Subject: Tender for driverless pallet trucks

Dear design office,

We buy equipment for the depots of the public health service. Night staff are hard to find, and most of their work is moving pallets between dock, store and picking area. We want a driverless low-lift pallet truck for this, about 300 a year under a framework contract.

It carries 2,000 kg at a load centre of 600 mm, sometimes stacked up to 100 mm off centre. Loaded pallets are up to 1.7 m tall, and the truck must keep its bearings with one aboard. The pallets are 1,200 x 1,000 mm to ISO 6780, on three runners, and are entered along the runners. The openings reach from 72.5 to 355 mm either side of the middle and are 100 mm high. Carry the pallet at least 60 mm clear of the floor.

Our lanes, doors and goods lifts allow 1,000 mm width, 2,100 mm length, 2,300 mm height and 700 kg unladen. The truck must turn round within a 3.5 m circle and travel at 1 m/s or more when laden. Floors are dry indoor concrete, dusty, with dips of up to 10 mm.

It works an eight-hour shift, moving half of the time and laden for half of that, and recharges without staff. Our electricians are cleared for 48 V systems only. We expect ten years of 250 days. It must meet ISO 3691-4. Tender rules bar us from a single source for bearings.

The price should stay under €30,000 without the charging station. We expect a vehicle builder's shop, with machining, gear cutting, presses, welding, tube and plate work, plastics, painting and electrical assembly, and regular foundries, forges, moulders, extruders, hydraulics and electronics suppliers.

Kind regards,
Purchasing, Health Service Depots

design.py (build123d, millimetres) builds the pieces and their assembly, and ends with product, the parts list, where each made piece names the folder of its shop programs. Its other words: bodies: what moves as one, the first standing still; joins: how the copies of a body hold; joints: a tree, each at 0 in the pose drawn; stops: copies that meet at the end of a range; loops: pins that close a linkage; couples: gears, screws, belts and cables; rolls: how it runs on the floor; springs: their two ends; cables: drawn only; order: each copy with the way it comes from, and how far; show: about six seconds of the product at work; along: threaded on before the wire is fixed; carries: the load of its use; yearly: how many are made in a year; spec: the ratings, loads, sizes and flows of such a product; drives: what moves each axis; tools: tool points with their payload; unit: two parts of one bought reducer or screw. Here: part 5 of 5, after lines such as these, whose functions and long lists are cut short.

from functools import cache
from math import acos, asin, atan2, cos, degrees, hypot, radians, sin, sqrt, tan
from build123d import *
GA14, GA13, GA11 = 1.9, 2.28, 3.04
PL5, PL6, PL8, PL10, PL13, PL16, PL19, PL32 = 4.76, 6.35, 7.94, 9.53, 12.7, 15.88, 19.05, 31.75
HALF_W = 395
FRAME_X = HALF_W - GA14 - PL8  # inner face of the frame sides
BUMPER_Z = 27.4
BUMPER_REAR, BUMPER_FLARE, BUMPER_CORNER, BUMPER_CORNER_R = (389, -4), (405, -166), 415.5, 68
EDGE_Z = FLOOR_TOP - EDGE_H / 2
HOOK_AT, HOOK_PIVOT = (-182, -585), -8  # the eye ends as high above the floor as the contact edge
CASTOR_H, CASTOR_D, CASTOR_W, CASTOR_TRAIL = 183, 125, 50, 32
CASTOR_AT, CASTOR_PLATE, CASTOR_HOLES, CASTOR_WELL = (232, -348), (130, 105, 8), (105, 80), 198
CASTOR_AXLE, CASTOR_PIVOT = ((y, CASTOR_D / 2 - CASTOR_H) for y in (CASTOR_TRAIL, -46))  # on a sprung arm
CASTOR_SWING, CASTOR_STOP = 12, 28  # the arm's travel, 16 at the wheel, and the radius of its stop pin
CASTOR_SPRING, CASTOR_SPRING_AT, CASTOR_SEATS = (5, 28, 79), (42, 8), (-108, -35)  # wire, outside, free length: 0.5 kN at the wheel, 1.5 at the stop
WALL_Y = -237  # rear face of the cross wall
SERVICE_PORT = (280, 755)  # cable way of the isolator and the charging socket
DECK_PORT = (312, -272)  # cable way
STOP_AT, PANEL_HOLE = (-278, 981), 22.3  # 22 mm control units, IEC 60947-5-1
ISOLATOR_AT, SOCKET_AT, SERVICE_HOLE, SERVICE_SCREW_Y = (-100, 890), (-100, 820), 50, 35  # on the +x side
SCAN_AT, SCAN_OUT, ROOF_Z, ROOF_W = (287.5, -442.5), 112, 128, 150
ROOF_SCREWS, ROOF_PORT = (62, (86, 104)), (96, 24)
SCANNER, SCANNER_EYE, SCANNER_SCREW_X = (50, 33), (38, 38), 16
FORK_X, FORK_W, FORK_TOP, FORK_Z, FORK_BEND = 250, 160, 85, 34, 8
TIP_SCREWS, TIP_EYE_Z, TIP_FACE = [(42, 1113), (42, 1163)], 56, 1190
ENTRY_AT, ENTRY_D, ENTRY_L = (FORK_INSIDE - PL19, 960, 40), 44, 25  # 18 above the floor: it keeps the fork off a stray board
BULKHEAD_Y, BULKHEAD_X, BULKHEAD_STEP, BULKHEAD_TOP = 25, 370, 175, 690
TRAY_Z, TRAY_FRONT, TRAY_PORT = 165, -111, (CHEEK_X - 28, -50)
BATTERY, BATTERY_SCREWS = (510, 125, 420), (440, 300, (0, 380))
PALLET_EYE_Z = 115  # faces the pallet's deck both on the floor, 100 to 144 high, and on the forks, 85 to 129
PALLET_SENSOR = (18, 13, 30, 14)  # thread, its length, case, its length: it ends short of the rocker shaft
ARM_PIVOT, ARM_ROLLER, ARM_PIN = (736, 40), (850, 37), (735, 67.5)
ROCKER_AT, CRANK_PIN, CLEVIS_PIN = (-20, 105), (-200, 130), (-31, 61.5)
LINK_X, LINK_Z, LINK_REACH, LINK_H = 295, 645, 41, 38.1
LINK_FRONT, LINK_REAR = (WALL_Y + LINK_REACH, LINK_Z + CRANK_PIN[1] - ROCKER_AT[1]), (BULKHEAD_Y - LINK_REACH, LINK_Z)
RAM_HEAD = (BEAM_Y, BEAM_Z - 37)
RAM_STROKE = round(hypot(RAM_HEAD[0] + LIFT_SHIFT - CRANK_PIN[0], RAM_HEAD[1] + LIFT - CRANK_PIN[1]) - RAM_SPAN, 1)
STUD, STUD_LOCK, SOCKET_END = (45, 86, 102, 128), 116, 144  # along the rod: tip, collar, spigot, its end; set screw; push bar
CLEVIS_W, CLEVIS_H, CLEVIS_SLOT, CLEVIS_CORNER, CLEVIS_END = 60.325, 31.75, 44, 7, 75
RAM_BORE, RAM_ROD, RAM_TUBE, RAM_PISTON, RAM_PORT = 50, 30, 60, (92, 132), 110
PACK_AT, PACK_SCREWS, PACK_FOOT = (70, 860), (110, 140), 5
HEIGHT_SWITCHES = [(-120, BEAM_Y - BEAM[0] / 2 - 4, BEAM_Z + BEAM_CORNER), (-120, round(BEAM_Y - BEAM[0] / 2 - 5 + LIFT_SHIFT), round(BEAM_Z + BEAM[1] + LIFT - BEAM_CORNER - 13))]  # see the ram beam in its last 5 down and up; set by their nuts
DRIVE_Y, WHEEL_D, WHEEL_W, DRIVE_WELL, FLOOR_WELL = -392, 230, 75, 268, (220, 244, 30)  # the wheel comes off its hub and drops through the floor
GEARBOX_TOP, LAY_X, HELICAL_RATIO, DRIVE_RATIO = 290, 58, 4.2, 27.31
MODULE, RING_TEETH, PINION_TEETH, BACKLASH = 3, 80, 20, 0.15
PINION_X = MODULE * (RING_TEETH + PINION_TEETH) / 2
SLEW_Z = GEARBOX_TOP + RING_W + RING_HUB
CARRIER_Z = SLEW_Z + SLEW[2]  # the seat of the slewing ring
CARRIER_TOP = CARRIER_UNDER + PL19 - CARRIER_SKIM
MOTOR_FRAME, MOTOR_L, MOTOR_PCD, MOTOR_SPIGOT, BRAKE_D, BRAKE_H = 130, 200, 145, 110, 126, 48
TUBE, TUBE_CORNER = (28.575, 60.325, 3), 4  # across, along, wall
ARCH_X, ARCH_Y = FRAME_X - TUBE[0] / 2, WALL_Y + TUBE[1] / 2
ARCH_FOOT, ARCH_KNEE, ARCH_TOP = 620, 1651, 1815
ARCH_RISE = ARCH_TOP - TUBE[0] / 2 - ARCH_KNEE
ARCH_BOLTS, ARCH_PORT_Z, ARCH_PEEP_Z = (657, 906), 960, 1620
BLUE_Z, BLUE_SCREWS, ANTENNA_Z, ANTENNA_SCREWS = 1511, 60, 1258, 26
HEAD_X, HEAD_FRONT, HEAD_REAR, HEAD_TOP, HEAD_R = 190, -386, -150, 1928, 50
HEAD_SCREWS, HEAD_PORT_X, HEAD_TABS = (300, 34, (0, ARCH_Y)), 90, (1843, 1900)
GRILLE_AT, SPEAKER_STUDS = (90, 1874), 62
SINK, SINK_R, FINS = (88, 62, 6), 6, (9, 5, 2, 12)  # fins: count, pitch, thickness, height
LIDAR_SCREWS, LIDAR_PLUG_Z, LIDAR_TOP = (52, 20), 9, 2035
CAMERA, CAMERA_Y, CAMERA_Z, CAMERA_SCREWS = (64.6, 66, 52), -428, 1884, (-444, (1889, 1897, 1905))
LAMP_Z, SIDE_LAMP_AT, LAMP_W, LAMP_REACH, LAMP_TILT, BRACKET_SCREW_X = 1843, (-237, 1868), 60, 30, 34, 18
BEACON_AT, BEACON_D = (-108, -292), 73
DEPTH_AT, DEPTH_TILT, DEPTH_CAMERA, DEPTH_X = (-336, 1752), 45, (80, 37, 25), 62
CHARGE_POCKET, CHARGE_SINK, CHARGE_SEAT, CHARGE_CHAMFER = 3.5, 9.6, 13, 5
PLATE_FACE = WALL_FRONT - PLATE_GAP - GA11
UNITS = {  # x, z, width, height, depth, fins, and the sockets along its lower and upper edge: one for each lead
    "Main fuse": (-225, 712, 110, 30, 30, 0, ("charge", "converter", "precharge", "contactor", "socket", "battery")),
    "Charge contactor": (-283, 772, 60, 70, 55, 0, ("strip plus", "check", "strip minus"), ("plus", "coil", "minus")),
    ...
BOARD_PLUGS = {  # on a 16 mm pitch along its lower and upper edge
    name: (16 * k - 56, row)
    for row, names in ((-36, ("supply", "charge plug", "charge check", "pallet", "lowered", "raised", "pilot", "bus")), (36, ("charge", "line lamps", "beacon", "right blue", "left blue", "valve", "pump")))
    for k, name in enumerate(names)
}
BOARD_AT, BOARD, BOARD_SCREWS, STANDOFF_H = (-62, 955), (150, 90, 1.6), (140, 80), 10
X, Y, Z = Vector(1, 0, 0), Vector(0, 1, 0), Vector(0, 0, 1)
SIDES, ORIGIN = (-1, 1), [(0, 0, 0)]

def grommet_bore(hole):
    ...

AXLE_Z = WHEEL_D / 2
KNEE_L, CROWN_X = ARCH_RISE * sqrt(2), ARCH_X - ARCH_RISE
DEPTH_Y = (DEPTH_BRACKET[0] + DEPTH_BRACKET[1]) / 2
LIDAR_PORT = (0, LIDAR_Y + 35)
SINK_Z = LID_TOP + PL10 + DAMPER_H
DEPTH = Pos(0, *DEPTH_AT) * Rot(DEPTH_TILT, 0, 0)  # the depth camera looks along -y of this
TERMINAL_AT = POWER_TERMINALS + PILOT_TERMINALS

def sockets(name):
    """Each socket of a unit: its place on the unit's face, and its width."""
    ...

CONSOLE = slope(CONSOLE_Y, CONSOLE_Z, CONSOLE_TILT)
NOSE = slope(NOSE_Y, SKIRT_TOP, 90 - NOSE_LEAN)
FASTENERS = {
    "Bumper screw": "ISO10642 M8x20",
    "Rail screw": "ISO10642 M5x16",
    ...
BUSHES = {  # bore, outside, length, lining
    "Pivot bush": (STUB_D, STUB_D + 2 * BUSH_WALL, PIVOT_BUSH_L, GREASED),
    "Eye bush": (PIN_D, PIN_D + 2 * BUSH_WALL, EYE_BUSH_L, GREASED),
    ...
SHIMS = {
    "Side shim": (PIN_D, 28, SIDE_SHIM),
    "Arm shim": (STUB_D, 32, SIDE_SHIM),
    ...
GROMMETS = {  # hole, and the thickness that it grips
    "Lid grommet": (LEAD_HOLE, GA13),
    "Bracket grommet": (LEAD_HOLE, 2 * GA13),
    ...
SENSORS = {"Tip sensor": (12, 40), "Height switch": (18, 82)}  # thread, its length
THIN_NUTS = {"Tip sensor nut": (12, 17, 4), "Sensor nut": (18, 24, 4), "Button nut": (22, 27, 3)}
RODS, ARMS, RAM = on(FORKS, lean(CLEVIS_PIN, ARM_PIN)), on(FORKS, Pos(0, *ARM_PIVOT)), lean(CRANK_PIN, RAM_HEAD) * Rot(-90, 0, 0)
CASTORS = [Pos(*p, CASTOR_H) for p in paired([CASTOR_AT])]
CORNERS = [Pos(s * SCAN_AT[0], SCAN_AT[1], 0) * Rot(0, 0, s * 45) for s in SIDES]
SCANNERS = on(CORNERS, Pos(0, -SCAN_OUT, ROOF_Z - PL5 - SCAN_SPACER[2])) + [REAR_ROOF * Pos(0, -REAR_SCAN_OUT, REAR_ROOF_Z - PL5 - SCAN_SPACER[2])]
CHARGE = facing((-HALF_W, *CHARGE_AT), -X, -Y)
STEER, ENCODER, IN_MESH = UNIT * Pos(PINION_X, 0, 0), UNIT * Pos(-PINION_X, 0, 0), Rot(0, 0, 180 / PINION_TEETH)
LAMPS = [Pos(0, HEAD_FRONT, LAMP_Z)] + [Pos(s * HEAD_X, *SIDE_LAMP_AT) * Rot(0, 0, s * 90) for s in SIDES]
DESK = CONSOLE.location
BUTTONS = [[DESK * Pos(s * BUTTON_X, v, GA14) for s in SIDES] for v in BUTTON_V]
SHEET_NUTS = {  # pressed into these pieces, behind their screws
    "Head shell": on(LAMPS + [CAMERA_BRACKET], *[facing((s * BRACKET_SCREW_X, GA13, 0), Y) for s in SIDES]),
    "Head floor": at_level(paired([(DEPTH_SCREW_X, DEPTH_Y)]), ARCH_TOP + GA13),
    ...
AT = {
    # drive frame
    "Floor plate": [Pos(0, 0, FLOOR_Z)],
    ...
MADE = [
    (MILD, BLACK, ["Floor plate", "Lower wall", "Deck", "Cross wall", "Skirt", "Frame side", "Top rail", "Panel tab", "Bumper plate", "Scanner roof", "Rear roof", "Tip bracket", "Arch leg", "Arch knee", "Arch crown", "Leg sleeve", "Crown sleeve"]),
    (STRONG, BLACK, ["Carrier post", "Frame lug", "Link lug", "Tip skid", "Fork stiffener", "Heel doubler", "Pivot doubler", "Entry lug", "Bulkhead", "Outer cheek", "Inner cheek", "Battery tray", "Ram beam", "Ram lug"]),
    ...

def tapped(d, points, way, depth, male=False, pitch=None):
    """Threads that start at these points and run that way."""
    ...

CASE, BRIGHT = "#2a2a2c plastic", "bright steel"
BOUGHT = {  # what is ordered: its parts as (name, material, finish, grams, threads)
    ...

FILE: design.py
    "Ethernet switch, 8 ports with 24 V power over Ethernet, 4 W": [("Network switch", "steel", "#3c4148 paint", 260, [])],
    "isolated converter 48 V to 24 V, 300 W, with enable input": [("Converter", "aluminium", "aluminium", 520, [])],
    "two-channel modular safety controller 24 V 12 W, with speed and steering monitor and safe brake output": [("Safety controller", "PA6", "#e6c81e plastic", 950, [])],
    "fanless navigation computer 24 V 35 W, with inertial sensor, Wi-Fi, two CAN, RS-485, USB 3 and a 20 W audio amplifier": [("Computer", "aluminium", "#3c4148 paint", 1100, [])],
}
for name, kind, outputs, grams in (("Tip sensor", "time-of-flight photoelectric sensor", "with two antivalent PNP outputs and a test input", 25), ("Height switch", "8 mm inductive proximity switch", "PNP", 75)):
    d, length = SENSORS[name]
    BOUGHT[f"{kind} M{d}x1 x {length}, 24 V {outputs}"] = [(name, "brass", "nickel", grams, tapped(d, [(0, 0, -0.5)], -Z, length - 0.5, True, 1))]
for name, (d, across, high) in THIN_NUTS.items():
    pitch = 1.5 if d == 22 else 1
    BOUGHT[f"thin panel nut M{d}x{pitch}, hexagon {across}, {high} thick, brass"] = [(name, "brass", "nickel", round(0.0085 * high * (0.866 * across**2 - 0.785 * d**2), 1), tapped(d, ORIGIN, Z, high, pitch=pitch))]
for name, (hole, grip) in GROMMETS.items():
    BOUGHT[f"slit rubber cable grommet, bore {grommet_bore(hole)}, hole {hole}, for {grip:.1f} thick"] = [(name, "rubber EPDM", "black rubber", round(0.0009 * (hole**2 - grommet_bore(hole) ** 2) * (grip + 7), 1), [])]
for name, (bore, outside, thick) in SHIMS.items():
    BOUGHT[f"shim ring DIN 988 {bore} x {outside} x {thick}"] = [(name, "steel", BRIGHT, round(0.0062 * thick * (outside**2 - bore**2), 1), [])]
for name, (bore, outside, length, lining) in BUSHES.items():
    BOUGHT[f"wrapped composite bush {bore:g} x {outside:g} x {length:g}, {lining}"] = [(name, f"mild steel strip with sintered bronze and {lining}", "tin-plated steel", round(0.0059 * length * (outside**2 - bore**2), 1), [])]

PIECES = {name: {"folder": name.lower().replace(" ", "_"), "material": material, "finish": finish} for material, finish, names in MADE for name in names}
PIECES |= {name: {"bought": standard, "finish": "zinc steel"} for name, standard in FASTENERS.items()}
PIECES |= {name: {"bought": unit, "material": material, "finish": finish, "grams": grams, **({"threads": threads} if threads else {})} for unit, parts in BOUGHT.items() for name, material, finish, grams, threads in parts}
PIECES["Rod stud"]["threads"] = tapped(20, [(0, 0, STUD[0])], Z, STUD[1] - 5 - STUD[0], True)
PIECES["Clevis"]["threads"] = tapped(20, [(0, CLEVIS_SLOT, 0)], Y, CLEVIS_END - CLEVIS_SLOT)

PIECES["Bulkhead"]["threads"] = tapped(PALLET_SENSOR[0], [(0, 0, PALLET_EYE_Z)], Y, PL8, pitch=1)
for name in ("Link circlip", "Main circlip"):
    PIECES[name]["flexible"] = True


# ---------------------------------------------------------------- bodies, joins and order of assembly

HANDS = {"right": -1, "left": 1}


def every(*names):
    return [f"{name}-{k + 1}" for name in names for k in range(len(AT[name]))]


def place_of(copy):
    name, number = copy.rsplit("-", 1)
    return AT[name][int(number) - 1]


def pin_set(kind, start, end=None):
    """Those headed pins, with their shims and circlips."""
    return [copy for part in ("pin", "shim", "circlip") for copy in some(f"{kind} {part}", start, end)]


def beside(side, copies):
    """Those of the copies that stand on that side."""
    return [copy for copy in copies if place_of(copy).position.X * side > 0]


def some(name, start, end=None):
    return every(name)[start:end]


def nuts_of(name):
    """The clinch nuts of that sheet."""
    return [copy for copy in every("Sheet nut") if any(place_of(copy) is place for place in SHEET_NUTS[name])]


def joined(how, copies, *names):
    """Joins each copy to the nearest copy of each name."""
    return [[copy, min(every(name), key=lambda other: (place_of(other).position - place_of(copy).position).length), how] for copy in copies for name in names]


def put(copies, way=None, travel=0):
    return {"put": copies, **({"from": list(way), "travel": travel} if way else {})}


def axial(copies, travel, sense=1):
    """One step for each direction in which these copies' own axes point."""
    ways = {}
    for copy in copies:
        ways.setdefault(tuple(round(c, 5) + 0.0 for c in Plane(place_of(copy)).z_dir * sense), []).append(copy)
    return [put(group, way, travel) for way, group in ways.items()]


def screws(name, start=0, end=None):
    return axial(some(name, start, end), 60)


def group(name, *steps):
    return {"group": name, "steps": list(steps)}


BODIES = {
    "frame": ["Floor plate-1"],
    "earthing hook": every("Earthing hook"),
    "steering": every("Slew inner ring", "Ring gear", "Ring screw", "Gearbox housing", "Neck screw"),
    "wheel": every("Gearbox output", "Wheel centre", "Drive tyre", "Wheel screw"),
    "lay shaft": every("Gearbox lay shaft"),
    "rotor": every("Drive rotor", "Gearbox input"),
    "steering pinion": every("Steering output", "Steering pinion", "Pinion key", "Pinion washer", "Pinion screw"),
    "encoder pinion": every("Encoder shaft", "Encoder pinion", "Encoder key", "Encoder washer", "Encoder end screw"),
    "rocker": every("Bell crank", "Cross tube", "Shaft bush", "Crank bush", "Clevis bush") + some("Grease nipple", 6),
    "forks": every("Fork", "Fork tip", "Tip skid", "Fork stiffener", "Heel doubler", "Pivot doubler", "Entry lug", "Bulkhead", "Outer cheek", "Inner cheek", "Battery tray", "Ram beam", "Ram lug", "Pivot bush", "Shoulder screw")
    + every("Rocker shaft", "Shaft sleeve", "Shaft shim", "Keeper plate", "Keeper screw", "Tip bracket", "Tip screw", "Tip sensor", "Tip sensor nut", "Pallet sensor", "Battery", "Battery screw", "Lift guard", "Guard flap", "Guard screw")
    + some("Frame grommet", 2) + some("Link lug", 4) + some("Sensor nut", 0, 1) + some("Side shim", 4) + pin_set("Link", 2) + pin_set("Main", 5),
    "ram barrel": every("Ram barrel"),
    "ram rod": every("Ram rod"),
}
for hand, side in HANDS.items():
    BODIES |= {
        f"{hand} link": beside(side, every("Upper link", "Link bush")),
        f"{hand} rod": beside(side, every("Clevis", "Rod stud", "Rod socket", "Push rod", "Rod eye", "Eye bush") + some("Grease nipple", 4, 6) + some("Lock screw", 12) + some("Crank shim", 0, 4) + pin_set("Main", 0, 2)),
        f"{hand} arm": beside(side, every("Roller arm", "Stub pin", "Rod pin", "Roller axle", "Bearing inner ring", "Arm shim") + some("Grease nipple", 0, 4) + some("Lock screw", 0, 12)),
        f"{hand} roller": beside(side, every("Roller hub", "Roller tread", "Bearing outer ring")),
        f"{hand} entry roller": beside(side, every("Entry roller")),
        f"{hand} castor": beside(side, every("Castor fork", "Castor spring")),
        f"{hand} castor arm": beside(side, every("Castor arm")),
        f"{hand} castor wheel": beside(side, every("Castor wheel")),
    }

JOINS = [
    # MIG fillet welds: drive frame, fork frame, rocker, push rods and arch
    *joined("weld", every("Lower wall", "Cross wall", "Skirt"), "Floor plate", "Deck"),
    *joined("weld", every("Frame side"), "Deck", "Cross wall"),
    *joined("weld", every("Top rail", "Frame lug") + some("Link lug", 0, 4), "Cross wall"),
    *joined("weld", some("Panel tab", 0, 4), "Frame side"),
    *joined("weld", every("Fork tip", "Fork stiffener", "Heel doubler", "Pivot doubler", "Entry lug"), "Fork"),
    *joined("weld", every("Tip skid"), "Fork tip"),
    *joined("weld", every("Fork", "Battery tray") + some("Link lug", 4), "Bulkhead"),
    *joined("weld", every("Outer cheek", "Inner cheek"), "Fork", "Bulkhead", "Battery tray"),
    *joined("weld", every("Outer cheek", "Ram lug"), "Ram beam"),
    *joined("weld", every("Bell crank"), "Cross tube"),
    *joined("weld", every("Rod socket", "Rod eye"), "Push rod"),
    *joined("weld", every("Carrier post"), "Deck"),
    *joined("weld", every("Arch knee"), "Arch leg", "Arch crown"),
    *joined("weld", every("Leg sleeve"), "Arch leg"),
    *joined("weld", every("Crown sleeve"), "Arch crown"),
    # TIG seams of the head
    *joined("weld", every("Head floor", "Head lid") + some("Panel tab", 4), "Head shell"),
    # bushes, grease nipples and bearings
    *joined("press", every("Pivot bush"), "Pivot doubler", "Fork"),
    *joined("press", every("Shaft bush", "Crank bush", "Clevis bush") + some("Grease nipple", 6), "Bell crank"),
    *joined("press", every("Eye bush") + some("Grease nipple", 4, 6), "Rod eye"),
    *joined("press", every("Link bush"), "Upper link"),
    *[[nipple, pin, "press"] for nipple, pin in zip(every("Grease nipple"), every("Stub pin"))],
    *joined("press", every("Bearing outer ring"), "Roller hub"),
    # self-clinching nuts and studs
    *joined("press", every("Head nut"), "Head floor"),
    *[join for name in SHEET_NUTS for join in joined("press", nuts_of(name), name)],
    *joined("press", every("Speaker stud"), "Head shell"),
    *joined("press", every("Panel stud"), "Control panel"),
    # the contact edge's foot, behind the lips of its rail
    *joined("snap", every("Contact edge"), "Edge rail"),
    # acrylic foam tape under the flap, methacrylate adhesive in and on the cover
    *joined("glue", every("Guard flap"), "Lift guard"),
    *joined("glue", every("Right cap", "Left cap", "Light strip", "Round insert"), "Cover"),
]


def linkage_steps(hand, side):
    """One fork's roller, arm and rod, built on the bench."""
    one = lambda *names: beside(side, every(*names))
    rings = lambda k: [one("Bearing outer ring")[k], one("Bearing inner ring")[k]]
    along = Plane(RODS[0]).y_dir
    return [
        group(f"{hand} roller", put(one("Roller hub", "Roller tread")), put(rings(0), -X, 30), put(rings(1), X, 30)),
        group(
            f"{hand} rod",
            put(one("Push rod")),
            put(one("Rod socket"), -along, 30),
            put(one("Rod eye"), along, 30),
            *axial(one("Eye bush"), 30, -1),
            *axial(beside(side, some("Grease nipple", 4, 6)), 20),
            put(one("Rod stud"), -along, 40),
            *axial(one("Lock screw")[6:], 30),
            put(one("Clevis"), -along, 60),
        ),
        group(
            f"{hand} linkage",
            put(one("Roller arm")),
            put([f"@{hand} roller"], Z, 90),
            put(one("Roller axle"), X, 160),
            put([f"@{hand} rod"], -Y, 70),
            put(one("Rod pin"), X, 120),
            *axial(one("Lock screw")[:2] + one("Lock screw")[4:6], 30),
        ),
    ]


def scanner_group(name, k, roof):
    """One scanner on its plate, hung from its roof."""
    one = lambda *names: [copy for piece in names for count in [len(AT[piece]) // len(SCANNERS)] for copy in some(piece, k * count, (k + 1) * count)]
    return group(name, put(one("Scanner", "Scanner optic")), put(one("Scanner plate"), Z, 30), put(one("Scanner screw"), Z, 30), put(one("Scanner spacer"), Z, 30), put(roof, Z, 90), put(one("Levelling screw"), Z, 60), put(one("Lock nut"), -Z, 60))


def scanner_steps(hand, side):
    return [scanner_group(f"{hand} scanner", side > 0, beside(side, every("Scanner roof"))), put([f"@{hand} scanner"], (X * side - Y).normalized(), 260)]


def side_steps(hand, side):
    one = lambda *names: beside(side, every(*names))
    return [
        group(f"{hand} side", put(one("Charging side cover", "Side cover")), put(one("Stop button", "Stop head"), X * side, 60), put(beside(side, some("Button nut", 0, 2)), X * -side, 60)),
        put([f"@{hand} side"], X * side, 80),
    ]


def pin_steps(kind, start, end):
    return axial(some(f"{kind} pin", start, end), 75) + axial(some(f"{kind} shim", start, end), 10) + axial(some(f"{kind} circlip", start, end), 10)


def lamp_steps():
    return [step for k, lamp in enumerate(LAMPS) for step in [put([f"Line lamp-{k + 1}", f"Line lens-{k + 1}"], -Plane(lamp).y_dir, 80), *axial(some("Lamp screw", 2 * k, 2 * k + 2), 15)]]


UP_DESK, OFF_NOSE = CONSOLE.z_dir, NOSE.z_dir
ORDER = [
    # drive frame
    put(every("Floor plate")),
    put(every("Lower wall"), Z, 50),
    put(every("Cross wall"), Z, 200),
    put(every("Frame lug") + some("Link lug", 0, 4), Y, 300),
    put(every("Deck"), -Y, 620),
    put(every("Carrier post"), Z, 50),
    put(every("Top rail"), Z, 50),
    # the lugs are now reamed in line: the lower ones through the lower walls, the upper ones from the open sides
    put(every("Skirt"), -Y, 620),
    *[put(beside(side, every("Frame side")), X * side, 50) for side in SIDES],
    put(some("Panel tab", 0, 4), Y, 50),
    *axial(every("Wall grommet", "Deck grommet"), 30),
    put(every("Bumper plate"), -Z, 30),
    *screws("Bumper screw"),
    put(every("Earthing eye", "Earthing hook"), -Z, 30),
    put(every("Castor shim"), -Z, 200),
    *[put(beside(side, every("Castor plate", "Castor fork", "Castor arm", "Castor spring", "Castor wheel")), -Z, 200) for side in SIDES],
    *axial(every("Castor screw"), 200),
    # drive unit
    group("gearbox", put(every("Gearbox housing", "Gearbox input", "Gearbox lay shaft", "Gearbox output")), put(every("Wheel centre", "Drive tyre"), -X, 100), *screws("Wheel screw")),
    group(
        "drive unit",
        put(every("Carrier")),
        put(every("Slew outer ring", "Slew inner ring"), -Z, 40),
        *screws("Slew screw"),
        put(every("Ring gear"), -Z, 40),
        *screws("Ring screw"),
        put(["@gearbox"], -Z, 100),
        *screws("Neck screw"),
        put(every("Drive stator", "Drive rotor", "Drive brake", "Drive encoder"), Z, 160),
        *screws("Motor screw"),
        put(every("Steering motor", "Steering output"), Z, 360),
        *screws("Steering screw"),
        put(every("Pinion key"), Plane(IN_MESH).x_dir, 30),
        put(every("Steering pinion"), -Z, 60),
        *screws("Pinion washer"),
        *screws("Pinion screw"),
        put(every("Steering encoder", "Encoder shaft"), Z, 360),
        *screws("Encoder screw"),
        put(every("Encoder key"), Plane(IN_MESH).x_dir, 10),
        put(every("Encoder pinion"), -Z, 60),
        *screws("Encoder washer"),
        *screws("Encoder end screw"),
    ),
    put(["@drive unit"], Z, 1100),
    *screws("Carrier screw"),
    *axial(every("Height switch"), 110),
    *axial(some("Sensor nut", 1, 3), 80),
    *axial(some("Sensor nut", 3), 30),
    scanner_group("rear scanner", 2, every("Rear roof")),
    put(["@rear scanner"], Y, 300),
    *screws("Rear roof screw"),
    # fork frame and lift
    *linkage_steps("right", -1),
    *linkage_steps("left", 1),
    group(
        "rocker",
        put(every("Cross tube")),
        *[put(beside(side, every("Bell crank")), X * side, 50) for side in SIDES],  # both are welded on two ground bars, through the seats of shaft and frame pins
        put(every("Shaft bush", "Crank bush"), X, 50),
        *axial(every("Clevis bush"), 30, -1),
        *axial(some("Grease nipple", 6), 20),
        *[put([f"@{hand} linkage"], Y, 90) for hand in HANDS],
        put(some("Crank shim", 0, 4), -Z, 50),
        *pin_steps("Main", 0, 2),
    ),
    group("links", put(every("Upper link")), put(every("Link bush"), X, 50)),
    group("ram beam", put(every("Ram beam")), put(every("Ram lug"), -Z, 50)),  # its lugs are reamed in line before it goes between the cheeks
    group(
        "fork frame",
        put(every("Bulkhead")),
        put(every("Fork"), -Z, 60),
        put(every("Fork tip"), Y, 50),
        put(every("Tip skid", "Heel doubler", "Pivot doubler", "Entry lug"), -Z, 80),
        put(every("Fork stiffener"), -Z, 80),
        put(every("Inner cheek") + some("Link lug", 4), -Y, 150),  # all four cheeks are welded on one ground bar through their bores
        put(every("Battery tray"), -Y, 150),
        put(every("Outer cheek"), -Y, 250),
        put(["@ram beam"], -Y, 120),
        *axial(every("Pivot bush"), 30, -1),
        *axial(some("Frame grommet", 2), 20),
        put(every("Tip bracket"), -Z, 80),
        *screws("Tip screw"),
        *screws("Tip sensor"),
        *screws("Tip sensor nut"),
        *axial(some("Sensor nut", 0, 1), 60),
        *axial(every("Pallet sensor"), 130, -1),
        put(every("Entry roller"), -Z, 80),
        *axial(every("Shoulder screw"), 45),
        put(every("Shaft shim"), -Y, 150),
        put(every("Shaft sleeve"), -Y, 150),  # sleeves and shims hang on short dummy pins in the inner cheeks, which the shaft drives out
        put(["@rocker"], -Z, 200),
        put(every("Arm shim"), -Z, 60),
        *axial(every("Stub pin"), 80),
        *axial(some("Grease nipple", 0, 4), 20),
        *axial(some("Lock screw", 2, 4) + some("Lock screw", 8, 10), 30),
        put(every("Rocker shaft"), X, 750),
        {"put": every("Keeper plate"), "path": [[0, 0, 16], [-40, 0, 0], [0, -250, 0]]},  # between the tray and the cross tube
        {"put": every("Keeper screw"), "path": [[-30, 0, 0], [0, 0, 15], [0, -250, 0]]},
        put(["@links"], -Y, 100),
        put(some("Side shim", 4), Z, 60),
        *pin_steps("Link", 2, 4),
        put(every("Ram barrel", "Ram rod"), -Y, 150),
        *pin_steps("Main", 5, 6),
    ),
    put(["@fork frame"], Y, 400),
    put(some("Crank shim", 4), -Z, 110),
    *pin_steps("Main", 2, 3),
    {"put": ["Main pin-4"], "path": [[-75, 0, 0], [0, 0, 640], [0, 300, 0]]},  # from above, over the rear scanner
    *axial(["Main shim-4"], 10),
    *axial(["Main circlip-4"], 10),
    *pin_steps("Main", 4, 5),
    {"put": some("Side shim", 0, 4), "path": [[0, 0, 100], [0, 300, 0]]},
    *[{"put": [f"Link pin-{k + 1}"], "path": [[-75 * side, 0, 0], [0, 0, 100], [0, 300, 0]]} for k, side in enumerate(SIDES)],
    *[{"put": [f"Link shim-{k + 1}"], "path": [[12 * side, 0, 0], [0, 0, 100], [0, 300, 0]]} for k, side in enumerate(SIDES)],
    *axial(some("Link circlip", 0, 2), 10),
    put(every("Power pack"), Y, 300),
    *screws("Pack screw"),
    # electrics
    group("electrics", put(every("Electrical plate")), *axial(nuts_of("Electrical plate"), 20), put(every(*UNITS, "Standoff"), -Y, 30), *screws("Unit screw"), put(every("IO board"), -Y, 80), *screws("Board screw")),
    put(every("Plate spacer"), -Y, 100),
    put(["@electrics"], -Y, 300),
    *screws("Plate screw"),
    *scanner_steps("right", -1),
    *scanner_steps("left", 1),
    *screws("Roof screw"),
    *axial(some("Frame grommet", 0, 2), 20),
    put(every("Edge rail"), Z, 35),
    *screws("Rail screw"),
    put(every("Contact edge"), -Y, 500),
    # arch and head
    group("lidar", put(every("Heat sink")), put(every("Lidar"), Z, 30), *screws("Lidar screw")),
    group("depth camera", put(every("Depth cradle")), *axial(nuts_of("Depth cradle"), 10), put(every("Depth camera"), -Plane(DEPTH).y_dir, 70), *screws("Depth screw")),
    group("head shell", put(every("Head shell")), *axial(nuts_of("Head shell"), 20), put(every("Speaker stud"), -Y, 30)),
    group("head lid", put(every("Head lid")), *axial(nuts_of("Head lid"), 20)),
    group(
        "head",
        put(every("Head floor")),
        put(every("Head nut") + nuts_of("Head floor"), Z, 30),
        put(["@head shell"], Z, 30),
        put(some("Panel tab", 4), Y, 30),
        put(["@head lid"], Z, 30),
        put(every("Speaker"), Y, 260),
        put(every("Speaker nut"), Y, 260),
        put(every("Beacon base", "Beacon lens"), -Z, 30),
        {"put": some("Button nut", 6), "path": [[0, 0, 20], [0, 180, 0]]},
        *axial(every("Lid grommet"), 20),
        put(every("Lidar plinth"), Z, 30),
        *screws("Plinth screw"),
        *screws("Damper"),
        put(["@lidar"], Z, 40),
        *screws("Damper screw"),
        *[put([copy], -Plane(place_of(copy)).y_dir, 30) for copy in every("Lamp bracket", "Camera bracket")],
        put(every("Depth bracket"), -Z, 30),
        *screws("Bracket screw"),
        *axial(every("Bracket grommet"), 20),
        *lamp_steps(),
        put(every("Camera yoke"), -Y, 60),
        put(every("Camera", "Camera lamp"), -Y, 60),
        *screws("Camera screw"),
        put(["@depth camera"], -Z, 80),
        *axial(every("Cradle screw"), 12),
    ),
    group(
        "arch",
        put(every("Arch crown")),
        *[put(beside(side, every(name)), X * side, 50) for name in ("Arch knee", "Arch leg") for side in SIDES],
        *axial(every("Leg sleeve", "Crown sleeve"), 40, -1),
        *[put(beside(side, every("Blue lamp base", "Blue lamp lens")), X * side, 30) for side in SIDES],
        *axial(every("Antenna", "Leg grommet"), 30),
        *screws("Flange screw"),
        put(["@head"], Z, 120),
        *screws("Head screw"),
        {"put": every("Head grommet"), "path": [[0, 0, 15], [0, 120, 0]]},
        put(every("Head back"), Y, 30),
        *screws("Back screw"),
    ),
    put(["@arch"], Z, 500),
    {"put": every("Arch nut"), "path": [[0, 110, 0], [0, 0, 500]]},
    *screws("Arch washer"),
    *screws("Arch bolt"),
    # battery and covers
    put(every("Battery"), Z, 950),
    *screws("Battery screw"),
    *side_steps("right", -1),
    *side_steps("left", 1),
    *screws("Side screw"),
    put(every("Isolator", "Charging socket"), X, 60),
    *screws("Service screw"),
    group("charging plate", put(every("Charging base")), put(every("Power strip", "Pilot strip"), -X, 30), *screws("Contact screw"), *screws("Terminal screw"), put(every("Terminal post"), X, 40), *screws("Terminal nut", 0, 2), *screws("Cable lug"), *screws("Terminal washer"), *screws("Terminal nut", 2)),
    put(["@charging plate"], -X, 50),
    *screws("Charging washer"),
    *screws("Charging screw"),
    put(every("Rear panel"), Y, 250),
    *screws("Rear screw"),
    group("guard", put(every("Lift guard")), put(every("Guard flap"), Z, 20)),
    put(["@guard"], Y, 100),
    *screws("Guard screw"),
    group(
        "console",
        put(every("Control panel")),
        put(every("Panel stud"), UP_DESK, 30),
        put(every("Touch screen", "Screen glass"), UP_DESK, 60),
        *screws("Screen screw"),
        put(every("Push button", "Key switch", "Selector switch"), UP_DESK, 60),
        *axial(some("Button nut", 2, 6), 60),
    ),
    group("cover", put(every("Cover")), *[put(every(f"{hand.title()} cap"), -Z, 60) for hand in HANDS], put(every("Light strip", "Round insert"), OFF_NOSE, 30), put(["@console"], UP_DESK, 70), *screws("Panel washer"), *screws("Panel nut")),
    put(["@cover"], -Y, 500),
    *screws("Cap screw"),
    *screws("Cover washer"),
    *screws("Cover screw"),
]


# ---------------------------------------------------------------- cables
# 48 V rail, isolated from the frame: battery, 160 A, through the isolator on the side cover, the 100 A fuse and the main contactor to
#   the fuse block, in single 16 mm2 cores; its minus goes to the block's negative bar. The precharge unit lies across the contactor on
#   the 5 A tap, and fills the drives' capacitors for 1 s, at 2.5 A at most, before that closes. From the block 80 A to the traction
#   drive (61 A, 160 A for 2 s; 16 mm2, and 3 x 16 mm2 on to its motor), 40 A to the pump (30 A; 2 x 6 mm2) and 15 A to the steering
#   drive (10 A, 30 A for 2 s; 2 x 1.5 mm2).
# Charging, 40 A in 10 mm2: both power strips are dead until the two-pole charge contactor closes, and the diode keeps the battery's
#   voltage off them even then. The station feeds 24 V to the pilot strips, which pulls in the docking relay; bridging them does nothing.
#   The charging socket has a 50 A tap of its own and needs no 24 V, so it wakes a flat battery; its pilot contact bars driving.
# 24 V rail: converter on the 10 A tap, 12.5 A, switched on by the key, to the supply block; from there 4 A each to the IO board, the
#   safety controller, the computer, the network switch and the logic of both drives. Scanners, lidar, camera and touch screen take
#   24 V and data through one cable each; the depth camera 5 V by USB. Every cable of this rail has two cores or more.
# Traction motor and its encoder: traction drive. Steering motor and its encoder: steering drive. Both drives: CANopen from the computer.
# Safety controller, inputs: stop buttons, contact edge, the three scanners, both tip sensors, the traction encoder's second output,
#   the absolute steering encoder, selector, push buttons and the contactors' mirror contacts. It chooses the scanners' fields by speed,
#   steering angle and way of travel, and holds travel forks first to 0.3 m/s (ISO 3691-4).
# Forks first, the rear scanner guards people: it sees the whole gap between the forks and, as they travel raised, the floor under and
#   beyond both tips. They are lowered, and its field drawn in, only in front of the pallet. The tip sensors guard the tips themselves:
#   each has one output on while its way is clear and the other on at an echo within 400, which a dirty lens gives too. An echo stops the
#   truck; so do two equal outputs (a cut or shorted lead), and no answer to the test pulse that tries its emitter before each run.
# Its outputs: the brake, torque off on both drives, the main contactor, the precharge relay, and a contact in each of the IO board's
#   leads to the lowering valve and the pump's contactor. A scanner or tip sensor calls a watched stop by the motor, then torque off and
#   brake, with the main contactor closed. A stop button or the edge takes the torque off, drops the brake and opens the contactor at once.
# IO board, inputs: pallet and height sensors, docking relay, the charging socket's pilot, the charge contactor's mirror contact.
#   Its outputs: lamps, beacon, charge contactor, lowering valve, pump. Speakers, antennas and the battery's management: computer.
# Each lead is ready made, with a keyed plug for a socket of its own. The cables are tied to the frame beside each grommet and at both
#   ends of each free loop; ties, and the plugs at sensors and lamps, aren't drawn


def cable(d, finish, *runs):
    """Each run is a body and the corners of the cable's way on it; between runs the cable hangs free."""
    through = []
    for body, *corners in runs:
        corners = [Vector(c) for c in corners]
        legs = [(b - a).normalized() for a, b in zip(corners, corners[1:])]
        stations = [(corners[0], legs[0])]
        for corner, a, b in zip(corners[1:], legs, legs[1:]):
            reach = 3.5 * d * tan(radians(a.get_angle(b)) / 2)
            stations += [(corner - a * reach, a), (corner + b * reach, b)]
        through += [[body, [round(c, 2) for c in at], [round(c, 4) for c in way]] for at, way in stations + [(corners[-1], legs[-1])]]
    return {"d": d, "finish": finish, "through": through}


def socket(name, lead, y):
    """The last two corners of a cable that comes, at that y, to its socket on the electrical plate."""
    if name == "IO board":
        (x, z), (u, v), depth = BOARD_AT, BOARD_PLUGS[lead], STANDOFF_H + BOARD[2]
    else:
        (x, z, _, _, depth, *_), (u, v, _) = UNITS[name], sockets(name)[lead]
    return [(x + u, y, z + v), (x + u, PLATE_FACE - depth, z + v)]


def patch(d, finish, start, end):
    return cable(d, finish, ("frame", *start[::-1], *end))


def across_plate(d, finish, y, start, end):
    """From one socket, out to that y, and to another."""
    return patch(d, finish, socket(*start, y), socket(*end, y))


def spot(place, *points):
    return [(place * Pos(*p)).position for p in points]


def into_leg(s, across, up=0):
    """From in front of the electrical plate through the cross wall into an arch leg."""
    return [(s * 335, -350 - across, 952 + up), (s * (330 - across), ARCH_Y + across, 952 + up), (s * ARCH_X, ARCH_Y + across, ARCH_PORT_Z + 4 + up)]


def into_head(s, across):
    y, crown = ARCH_Y + across, ARCH_KNEE + ARCH_RISE
    return into_leg(s, across) + [(s * ARCH_X, y, ARCH_KNEE), (s * CROWN_X, y, crown), (s * (HEAD_PORT_X - 2), y, crown), (s * (HEAD_PORT_X - 2), y, 1860 + across)]


def to_lamp(k, depth):
    return spot(LAMPS[k], (0, depth, 0), (0, 15 / cos(radians(LAMP_TILT)) - LAMP_REACH, 0))


def up_wall(s, x, y):
    """In front of the cross wall, from the deck to the electrical plate."""
    return [(s * x, y, 620), (s * x, y - 90, 700)]


def service_lead(d, finish, start, port, y, end):
    """From the back of the isolator or the charging socket through the cross wall; port is its place in the grommet."""
    x, z = (a + b for a, b in zip(SERVICE_PORT, port))
    return cable(d, finish, ("frame", (SERVICE_BACK, *start), (x + 32, *start), (x, start[0] - 40, z), (x, y, z), *socket(*end, y)))


def console_lead(d, finish, start, k, y, end):
    """It hangs in a loop, long enough to set the cover down in front of the truck and then pull the plug."""
    loop = -462 - 7 * k
    return cable(d, finish, ("frame", *start, (-40, loop, 880), (-40, loop, 650), (40, loop, 650), (40, loop, 850), *socket(*end, y)))


RED, DARK, PALE, GREEN, MOTOR_LEAD = "red rubber", "black rubber", "grey rubber", "green rubber", "orange rubber"
BATTERY_TOP, TERMINAL_X = TRAY_Z + PL5 + BATTERY[2] + 16, PL19 - CHARGE_POCKET + PL5 - 35
CHARGE_TIPS = [spot(CHARGE, (*p, TERMINAL_X))[0] for p in TERMINAL_AT]
SPEAKER_BACK, SERVICE_BACK = HEAD_FRONT + GA13 + 34, HALF_W - 45
PALLET_LEAD_Y = BULKHEAD_Y + PL8 - PALLET_SENSOR[1] - PALLET_SENSOR[3] / 2
BRAKE_Z, ENCODER_TOP = CARRIER_TOP + MOTOR_L + BRAKE_H / 2, CARRIER_TOP + MOTOR_L + BRAKE_H + 30

CABLES = [
    # 48 V
    cable(8, RED, ("forks", (190, -55, BATTERY_TOP), (190, -55, 640)), ("frame", (260, ISOLATOR_AT[0] + 12, 830), (260, ISOLATOR_AT[0] + 12, ISOLATOR_AT[1]), (SERVICE_BACK, ISOLATOR_AT[0] + 12, ISOLATOR_AT[1]))),
    service_lead(8, RED, (ISOLATOR_AT[0] - 12, ISOLATOR_AT[1]), (-7, 7), -365, ("Main fuse", "battery")),
    cable(8, DARK, ("forks", (140, -55, BATTERY_TOP), (140, -55, 650)), ("frame", (132, -195, 696), (132, -195, 656), (132, -420, 656), *socket("Fuse block", "minus", -420))),
    cable(4, GREEN, ("forks", (165, -55, BATTERY_TOP), (165, -55, 650)), ("frame", (143, -205, 700), (143, -205, 668), (143, -340, 668), *socket("Computer", "battery", -340))),
    across_plate(8, RED, -415, ("Main fuse", "contactor"), ("Main contactor", "in")),
    across_plate(8, RED, -380, ("Main contactor", "out"), ("Fuse block", "plus")),
    across_plate(4, RED, -335, ("Main fuse", "precharge"), ("Precharge unit", "in")),
    across_plate(4, RED, -320, ("Precharge unit", "out"), ("Fuse block", "precharge")),
    across_plate(8, RED, -355, ("Fuse block", "traction plus"), ("Traction drive", "plus")),
    across_plate(8, DARK, -365, ("Fuse block", "traction minus"), ("Traction drive", "minus")),
    across_plate(7, DARK, -410, ("Fuse block", "steering"), ("Steering drive", "supply")),
    cable(11, DARK, ("frame", *socket("Fuse block", "pump", -430)[::-1], (205, -430, 656), (205, -177, 656), (205, -177, PACK_AT[1] - 92))),
    across_plate(4, RED, -355, ("Main fuse", "converter"), ("Converter", "plus")),
    across_plate(4, DARK, -335, ("Fuse block", "converter minus"), ("Converter", "minus")),
    # charging
    cable(7, RED, ("frame", CHARGE_TIPS[1], CHARGE_TIPS[1] + X * 25, (-352, -200, 593), (-352, -290, 593), (-345, -350, 700), *socket("Charge contactor", "strip plus", -350))),
    cable(7, DARK, ("frame", CHARGE_TIPS[0], CHARGE_TIPS[0] + X * 25, (-348, -222, 490), (-338, -218, 581), (-338, -290, 581), (-280, -385, 690), *socket("Charge contactor", "strip minus", -385))),
    across_plate(7, RED, -345, ("Charge contactor", "plus"), ("Charge diode", "in")),
    across_plate(7, RED, -360, ("Charge diode", "out"), ("Main fuse", "charge")),
    across_plate(7, DARK, -355, ("Charge contactor", "minus"), ("Fuse block", "charge minus")),
    *[cable(4, PALE, ("frame", tip, (-366, tip.Y, tip.Z), (-364 + 6 * k, -214, 540), (-354 + 7 * k, -214, 579 - 6 * k), (-354 + 7 * k, -285, 579 - 6 * k), (-320, -375 - 5 * k, 680), *socket("Docking relay", lead, -375 - 5 * k))) for k, (tip, lead) in enumerate(zip(CHARGE_TIPS[2:], ("rear pilot", "front pilot")))],
    across_plate(4, PALE, -330, ("Docking relay", "contact"), ("IO board", "pilot")),
    across_plate(4, PALE, -340, ("IO board", "charge"), ("Charge contactor", "coil")),
    across_plate(4, PALE, -390, ("IO board", "charge check"), ("Charge contactor", "check")),
    service_lead(7, RED, (SOCKET_AT[0] + 12, SOCKET_AT[1] + 6), (7, 7), -385, ("Main fuse", "socket")),
    service_lead(7, DARK, (SOCKET_AT[0], SOCKET_AT[1] - 6), (7, -6), -395, ("Fuse block", "socket minus")),
    service_lead(4, PALE, (SOCKET_AT[0] - 12, SOCKET_AT[1] - 12), (-6, -7), -380, ("IO board", "charge plug")),
    # motors, brake and encoders
    cable(20, MOTOR_LEAD, ("frame", *socket("Traction drive", "motor", -400)[::-1], (-180, -400, 590), (-180, DRIVE_Y + 76, 510), (-30, DRIVE_Y + 76, 510))),
    cable(6, GREEN, ("frame", (22, DRIVE_Y, ENCODER_TOP), *socket("Traction drive", "encoder", DRIVE_Y))),
    cable(6, GREEN, ("frame", (30, DRIVE_Y, ENCODER_TOP - 15), (70, DRIVE_Y, ENCODER_TOP - 15), (95, -375, 700), *socket("Safety controller", "wheel", -375))),
    cable(5, PALE, ("frame", (BRAKE_D / 2, DRIVE_Y, BRAKE_Z), (95, DRIVE_Y, BRAKE_Z), (108, -410, 680), *socket("Safety controller", "brake", -410))),
    cable(8, MOTOR_LEAD, ("frame", (PINION_X, DRIVE_Y + 38, CARRIER_TOP + 200), (PINION_X, DRIVE_Y + 38, 620), *socket("Steering drive", "motor", DRIVE_Y + 38))),
    cable(6, GREEN, ("frame", (PINION_X, DRIVE_Y, CARRIER_TOP + 236), (PINION_X, DRIVE_Y, 615), *socket("Steering drive", "encoder", -392))),
    cable(6, GREEN, ("frame", (-PINION_X, DRIVE_Y, CARRIER_TOP + 53), (-PINION_X, DRIVE_Y, 440), (-PINION_X, -440, 520), (-PINION_X, -440, 680), *socket("Safety controller", "angle", -440))),
    # 24 V and buses on the plate
    across_plate(7, PALE, -330, ("Converter", "out"), ("Supply block", "in")),
    across_plate(5, PALE, -315, ("Supply block", "board"), ("IO board", "supply")),
    across_plate(5, PALE, -320, ("Supply block", "switch"), ("Network switch", "supply")),
    across_plate(5, PALE, -335, ("Supply block", "computer"), ("Computer", "supply")),
    across_plate(5, PALE, -350, ("Supply block", "safety"), ("Safety controller", "supply")),
    across_plate(5, PALE, -350, ("Supply block", "traction"), ("Traction drive", "logic")),
    across_plate(5, PALE, -360, ("Supply block", "steering"), ("Steering drive", "logic")),
    across_plate(5, GREEN, -340, ("Computer", "network"), ("Network switch", "computer")),
    across_plate(5, GREEN, -350, ("Safety controller", "network"), ("Network switch", "safety")),
    across_plate(5, GREEN, -375, ("Computer", "board"), ("IO board", "bus")),
    across_plate(5, GREEN, -345, ("Computer", "bus"), ("Traction drive", "bus in")),
    across_plate(5, GREEN, -340, ("Traction drive", "bus out"), ("Steering drive", "bus")),
    across_plate(5, PALE, -370, ("Safety controller", "contactor"), ("Main contactor", "coil")),
    across_plate(4, PALE, -375, ("Safety controller", "precharge"), ("Precharge unit", "coil")),
    across_plate(5, PALE, -350, ("Safety controller", "traction"), ("Traction drive", "safety")),
    across_plate(5, PALE, -350, ("Safety controller", "steering"), ("Steering drive", "safety")),
    across_plate(4, PALE, -345, ("IO board", "valve"), ("Safety controller", "valve in")),
    across_plate(4, PALE, -370, ("IO board", "pump"), ("Safety controller", "pump in")),
    # lift
    cable(16, DARK, ("frame", (PACK_AT[0], WALL_Y + 24, PACK_AT[1] - 75), (PACK_AT[0], WALL_Y + 24, 450)), ("ram barrel", *spot(RAM, (PACK_AT[0] - 4, 0, RAM_PORT + 50), (PACK_AT[0] - 4, 0, RAM_PORT + 35)))),
    cable(4, PALE, ("frame", *socket("Safety controller", "valve", -405)[::-1], (190, -405, 666), (190, -190, 666), (160, -190, 735), (PACK_AT[0] - 20, WALL_Y + 85, 725), (PACK_AT[0] - 20, WALL_Y + 85, PACK_AT[1] - 103))),
    cable(4, PALE, ("frame", *socket("Safety controller", "pump", -412)[::-1], (205, -412, 671), (205, -205, 671), (225, -185, 730), (225, -185, PACK_AT[1] - 92))),
    *[cable(4, PALE, ("frame", (x, y - 92, z), (x, y - 108, z), (x - 30, y - 108, z + 30), (x - 30, -300, 670), (x - 30, -330 - 6 * k, 700), *socket("IO board", name, -330 - 6 * k))) for k, (name, (x, y, z)) in enumerate(zip(("lowered", "raised"), HEIGHT_SWITCHES))],
    cable(
        4, PALE,
        ("forks", (0, PALLET_LEAD_Y, PALLET_EYE_Z + PALLET_SENSOR[2] / 2), (0, PALLET_LEAD_Y, TRAY_Z - 10), (0, -55, TRAY_Z - 10), (-110, -130, TRAY_Z - 10), (-110, -130, 250)),
        ("frame", (-130, -222, 300), (-130, -222, 255), (-280, -222, 255), (-280, -262, 255), *up_wall(-1, 280, -262), *socket("IO board", "pallet", -415)),
    ),
    # rear scanner, and the contact edge, whose lead leaves the rail's open end and runs under the bumper plate
    cable(4, GREEN, ("frame", *spot(SCANNERS[2], (0, SCANNER[0] / 2, -22), (0, 45, -22)), (170, -222, 80), (170, -222, 255), (280, -222, 255), (280, -262, 255), *up_wall(1, 280, -262), *socket("Safety controller", "rear scanner", -415))),
    cable(4, PALE, ("frame", (411, BUMPER_FLARE[1], EDGE_Z - 5), (411, -148, 24), (378, -148, 22), (338, -220, 22), (338, -220, 200), (298, -220, 252), (298, -266, 252), *up_wall(1, 298, -266), *socket("Safety controller", "edge", -455))),
    # earthing chain, trailing on the floor
    cable(2, "bright steel", ("earthing hook", (HOOK_AT[0] + 2, HOOK_AT[1], 5), (HOOK_AT[0] + 2, HOOK_AT[1] + 10, 1), (HOOK_AT[0] + 2, HOOK_AT[1] + 50, 1))),
    # console
    console_lead(6, GREEN, spot(DESK, (0, -45, GA14 - 34), (0, -45, -68)), 0, -330, ("Network switch", "screen")),
    console_lead(4, PALE, spot(BUTTONS[1][0], (0, 0, -44), (0, 0, -64)), 4, -370, ("Converter", "enable")),
    console_lead(4, PALE, spot(BUTTONS[1][1], (0, 0, -44), (0, 0, -64)), 1, -375, ("Safety controller", "selector")),
    console_lead(4, PALE, spot(BUTTONS[0][0], (0, 0, -44), (0, 0, -64)), 3, -450, ("Safety controller", "right button")),
    console_lead(4, PALE, spot(BUTTONS[0][1], (0, 0, -44), (0, 0, -64)), 2, -440, ("Safety controller", "left button")),
    # head
    cable(5, GREEN, ("frame", *socket("Network switch", "lidar", -315)[::-1], *into_head(1, 0), (0, LIDAR_PORT[1], 1880), (0, LIDAR_PORT[1], SINK_Z + SINK[2] + LIDAR_PLUG_Z - 6))),
    cable(5, GREEN, ("frame", *socket("Network switch", "camera", -335)[::-1], *into_head(1, -6), (0, -300, CAMERA_SCREWS[1][1]), (0, CAMERA_Y, CAMERA_SCREWS[1][1]))),
    cable(5, DARK, ("frame", *socket("Computer", "depth", -345)[::-1], *into_head(1, 6), (0, DEPTH_Y, 1866), (0, DEPTH_Y, 1803), *spot(DEPTH, (0, 42, 0), (0, DEPTH_CAMERA[1] / 2, 0)))),
    cable(5, PALE, ("frame", *socket("IO board", "line lamps", -350)[::-1], *into_head(-1, 6), *to_lamp(1, 40))),
    patch(4, PALE, to_lamp(1, 25), to_lamp(0, 70)),
    patch(4, PALE, to_lamp(0, 85), to_lamp(2, 25)),
    cable(4, PALE, ("frame", *socket("IO board", "beacon", -345)[::-1], *into_head(-1, -6), (*BEACON_AT, 1854), (*BEACON_AT, ARCH_TOP + 12))),
    cable(5, PALE, ("frame", *socket("Computer", "audio", -335)[::-1], *into_head(-1, 0), (-GRILLE_AT[0], -290, GRILLE_AT[1]), (-GRILLE_AT[0], SPEAKER_BACK, GRILLE_AT[1]))),
    patch(4, PALE, *[[(s * (GRILLE_AT[0] - 12), y, GRILLE_AT[1]) for y in (-325, SPEAKER_BACK)] for s in SIDES]),
]

for hand, s in HANDS.items():
    corner, hem = CORNERS[s > 0], FORK_X + 68.5
    CABLES += [
        cable(5, PALE, ("frame", (s * (HALF_W - 44), *STOP_AT), (s * 320, *STOP_AT), (s * 320, -380, STOP_AT[1] - 10), *socket("Safety controller", f"{hand} stop", -380))),
        cable(4, GREEN, ("frame", *spot(corner, (0, SCANNER[0] / 2 - SCAN_OUT, ROOF_PORT[0]), (0, 11, ROOF_PORT[0]), (0, 11, 150)), (s * 330, -375, 160), (s * 330, -310, 160), (s * DECK_PORT[0], DECK_PORT[1], 160), *up_wall(s, *DECK_PORT), *socket("Safety controller", f"{hand} scanner", -370))),
        cable(
            4, PALE,
            ("forks", (s * FORK_X, TIP_FACE - 40, TIP_EYE_Z), (s * FORK_X, 1110, TIP_EYE_Z), (s * (FORK_X + 60), 1050, 62), (s * hem, 1000, 73), (s * hem, 14, 73), (s * hem, 14, 146), (s * TRAY_PORT[0], TRAY_PORT[1], 146), (s * TRAY_PORT[0], TRAY_PORT[1], 250)),
            ("frame", (s * 292, -222, 310), (s * 292, -222, 266), (s * 292, -262, 266), *up_wall(s, 290, -262), *socket("Safety controller", f"{hand} tip", -455)),
        ),
        cable(4, PALE, ("frame", *socket("IO board", f"{hand} blue", -380)[::-1], *into_leg(s, 3, -5), (s * ARCH_X, ARCH_Y + 14, 1100), (s * ARCH_X, ARCH_Y + 14, BLUE_Z - 60), (s * ARCH_X, ARCH_Y + 2, BLUE_Z), (s * FRAME_X, ARCH_Y + 2, BLUE_Z))),
        cable(3, DARK, ("frame", *socket("Computer", f"{hand} antenna", -375)[::-1], *into_leg(s, -3, -5), (s * (ARCH_X + 6), ARCH_Y - 12, 1100), (s * (ARCH_X + 6), ARCH_Y - 2, ANTENNA_Z), (s * (FRAME_X - TUBE[0] + 8), ARCH_Y - 2, ANTENNA_Z))),
    ]


def hinge(name, parent, at, axis=X, **more):
    return {"name": name, "type": "hinge", "on": parent, "moves": name, "at": list(at), "axis": list(axis), **more}


STEER_RATIO = RING_TEETH / PINION_TEETH
RAM_WAY = Plane(RAM).z_dir

product = {
    "name": "Driverless low-lift pallet truck, 2,000 kg",
    "yearly": 300,
    "pieces": PIECES,
    "bodies": BODIES,
    "joins": JOINS,
    "joints": [
        hinge("earthing hook", "frame", (*HOOK_AT, BUMPER_Z + HOOK_PIVOT), slack=True),
        hinge("steering", "frame", (0, DRIVE_Y, SLEW_Z), Z, range=[-110, 110]),
        hinge("wheel", "steering", (0, DRIVE_Y, AXLE_Z)),
        hinge("lay shaft", "steering", (LAY_X, DRIVE_Y, 256), Z),
        hinge("rotor", "frame", (0, DRIVE_Y, CARRIER_TOP), Z),
        hinge("steering pinion", "frame", (PINION_X, DRIVE_Y, CARRIER_Z), Z),
        hinge("encoder pinion", "frame", (-PINION_X, DRIVE_Y, CARRIER_Z), Z),
        hinge("ram barrel", "frame", (0, *CRANK_PIN)),
        {"name": "lift", "type": "slide", "on": "ram barrel", "moves": "ram rod", "at": list(RAM.position + RAM_WAY * 150), "axis": list(RAM_WAY), "range": [0, RAM_STROKE]},
        hinge("rocker", "frame", (0, *CRANK_PIN)),
        hinge("forks", "rocker", (0, *ROCKER_AT)),
        *[
            joint
            for hand, s in HANDS.items()
            for joint in (
                hinge(f"{hand} link", "frame", (s * LINK_X, *LINK_FRONT)),
                hinge(f"{hand} rod", "rocker", (s * FORK_X, *CLEVIS_PIN)),
                hinge(f"{hand} arm", "forks", (s * FORK_X, *ARM_PIVOT)),
                hinge(f"{hand} roller", f"{hand} arm", (s * FORK_X, *ARM_ROLLER)),
                hinge(f"{hand} entry roller", "forks", (s * FORK_X + ENTRY_AT[0] - ENTRY_L / 2, *ENTRY_AT[1:])),
                hinge(f"{hand} castor", "frame", (s * CASTOR_AT[0], CASTOR_AT[1], CASTOR_H - 30), Z),
                hinge(f"{hand} castor arm", f"{hand} castor", spot(CASTORS[s > 0], (0, *CASTOR_PIVOT))[0], range=[0, CASTOR_SWING]),
                hinge(f"{hand} castor wheel", f"{hand} castor arm", spot(CASTORS[s > 0], (0, *CASTOR_AXLE))[0]),
            )
        ],
    ],
    "stops": [
        *[{"joint": f"{hand} castor arm", "at": at, "between": [f"Castor arm-{k + 1}", f"Castor fork-{k + 1}"]} for k, hand in enumerate(HANDS) for at in (0, CASTOR_SWING)],
        {"joint": "lift", "at": 0, "between": ["Ram rod-1", "Ram barrel-1"]},
        {"joint": "lift", "at": RAM_STROKE, "between": ["Ram rod-1", "Ram barrel-1"]},
    ],
    "loops": [
        {"between": ["ram rod", "forks"], "at": [0, *RAM_HEAD], "axis": [1, 0, 0]},
        *[{"between": [f"{hand} link", "forks"], "at": [s * LINK_X, *LINK_REAR], "axis": [1, 0, 0]} for hand, s in HANDS.items()],
        *[{"between": [f"{hand} rod", f"{hand} arm"], "at": [s * FORK_X, *ARM_PIN], "axis": [1, 0, 0]} for hand, s in HANDS.items()],
    ],
    "couples": [
        {"follows": "lay shaft", "drive": "wheel", "ratio": DRIVE_RATIO / HELICAL_RATIO, "between": ["Gearbox lay shaft-1", "Gearbox output-1"], "unit": True},
        {"follows": "rotor", "drive": "lay shaft", "ratio": -HELICAL_RATIO, "between": ["Gearbox input-1", "Gearbox lay shaft-1"], "unit": True},
        {"follows": "steering pinion", "drive": "steering", "ratio": -STEER_RATIO, "between": ["Steering pinion-1", "Ring gear-1"]},
        {"follows": "encoder pinion", "drive": "steering", "ratio": -STEER_RATIO, "between": ["Encoder pinion-1", "Ring gear-1"]},
    ],
    "springs": [
        {"copy": copy, "from": [f"{hand} castor arm", list(foot)], "to": [f"{hand} castor", [foot.X, foot.Y, CASTOR_H + CASTOR_SEATS[1]]]}
        for hand, s in HANDS.items()
        for copy in beside(s, every("Castor spring"))
        for foot in [place_of(copy).position]
    ],
    "drives": [  # the traction motor stands still while the wheel steers, so the two axes share its turns
        {"joint": "wheel", "by": ["Drive stator-1", "Drive rotor-1"], "rated": 158, "peak": 400, "speed": 598, "brake": True, "with": "steering"},
        {"joint": "steering", "by": ["Steering motor-1", "Steering output-1"], "rated": 430, "peak": 500, "speed": 45},
        {"joint": "lift", "by": ["Ram barrel-1", "Ram rod-1"], "rated": 27000, "peak": 29400, "speed": 30, "brake": True},  # 150 bar at most; its brake is the check valve
    ],
    "rolls": {
        "along": [0, -1, 0],
        "wheels": [["wheel", "Drive tyre-1"]] + [[f"{hand} {joint}", f"{tyre}-{k + 1}"] for k, hand in enumerate(HANDS) for joint, tyre in (("roller", "Roller tread"), ("castor wheel", "Castor wheel"))],
    },
    "tools": [{"on": "Fork-1", "at": [0, BULKHEAD_Y + PL8 + 600, FORK_TOP], "payload_kg": 2000}],
    "carries": [{"on": every("Fork"), "newtons": 19620}],
    "cables": CABLES,
    "order": ORDER,
    "show": [
        {"move": {"roll": -600}, "seconds": 1.2},
        {"move": {"lift": RAM_STROKE}, "light": True, "seconds": 1.3},
        {"move": {"roll": 300}, "seconds": 1.5},
        {"move": {"lift": 0}, "seconds": 1},
        {"move": {"steering": 90}, "seconds": 0.8},
        {"move": {"steering": -30}, "seconds": 0.8},
    ],
    "spec": {"size": [884, 1857, 2035], "grams": 600000, "volts": 48, "run_hours": 8},
}
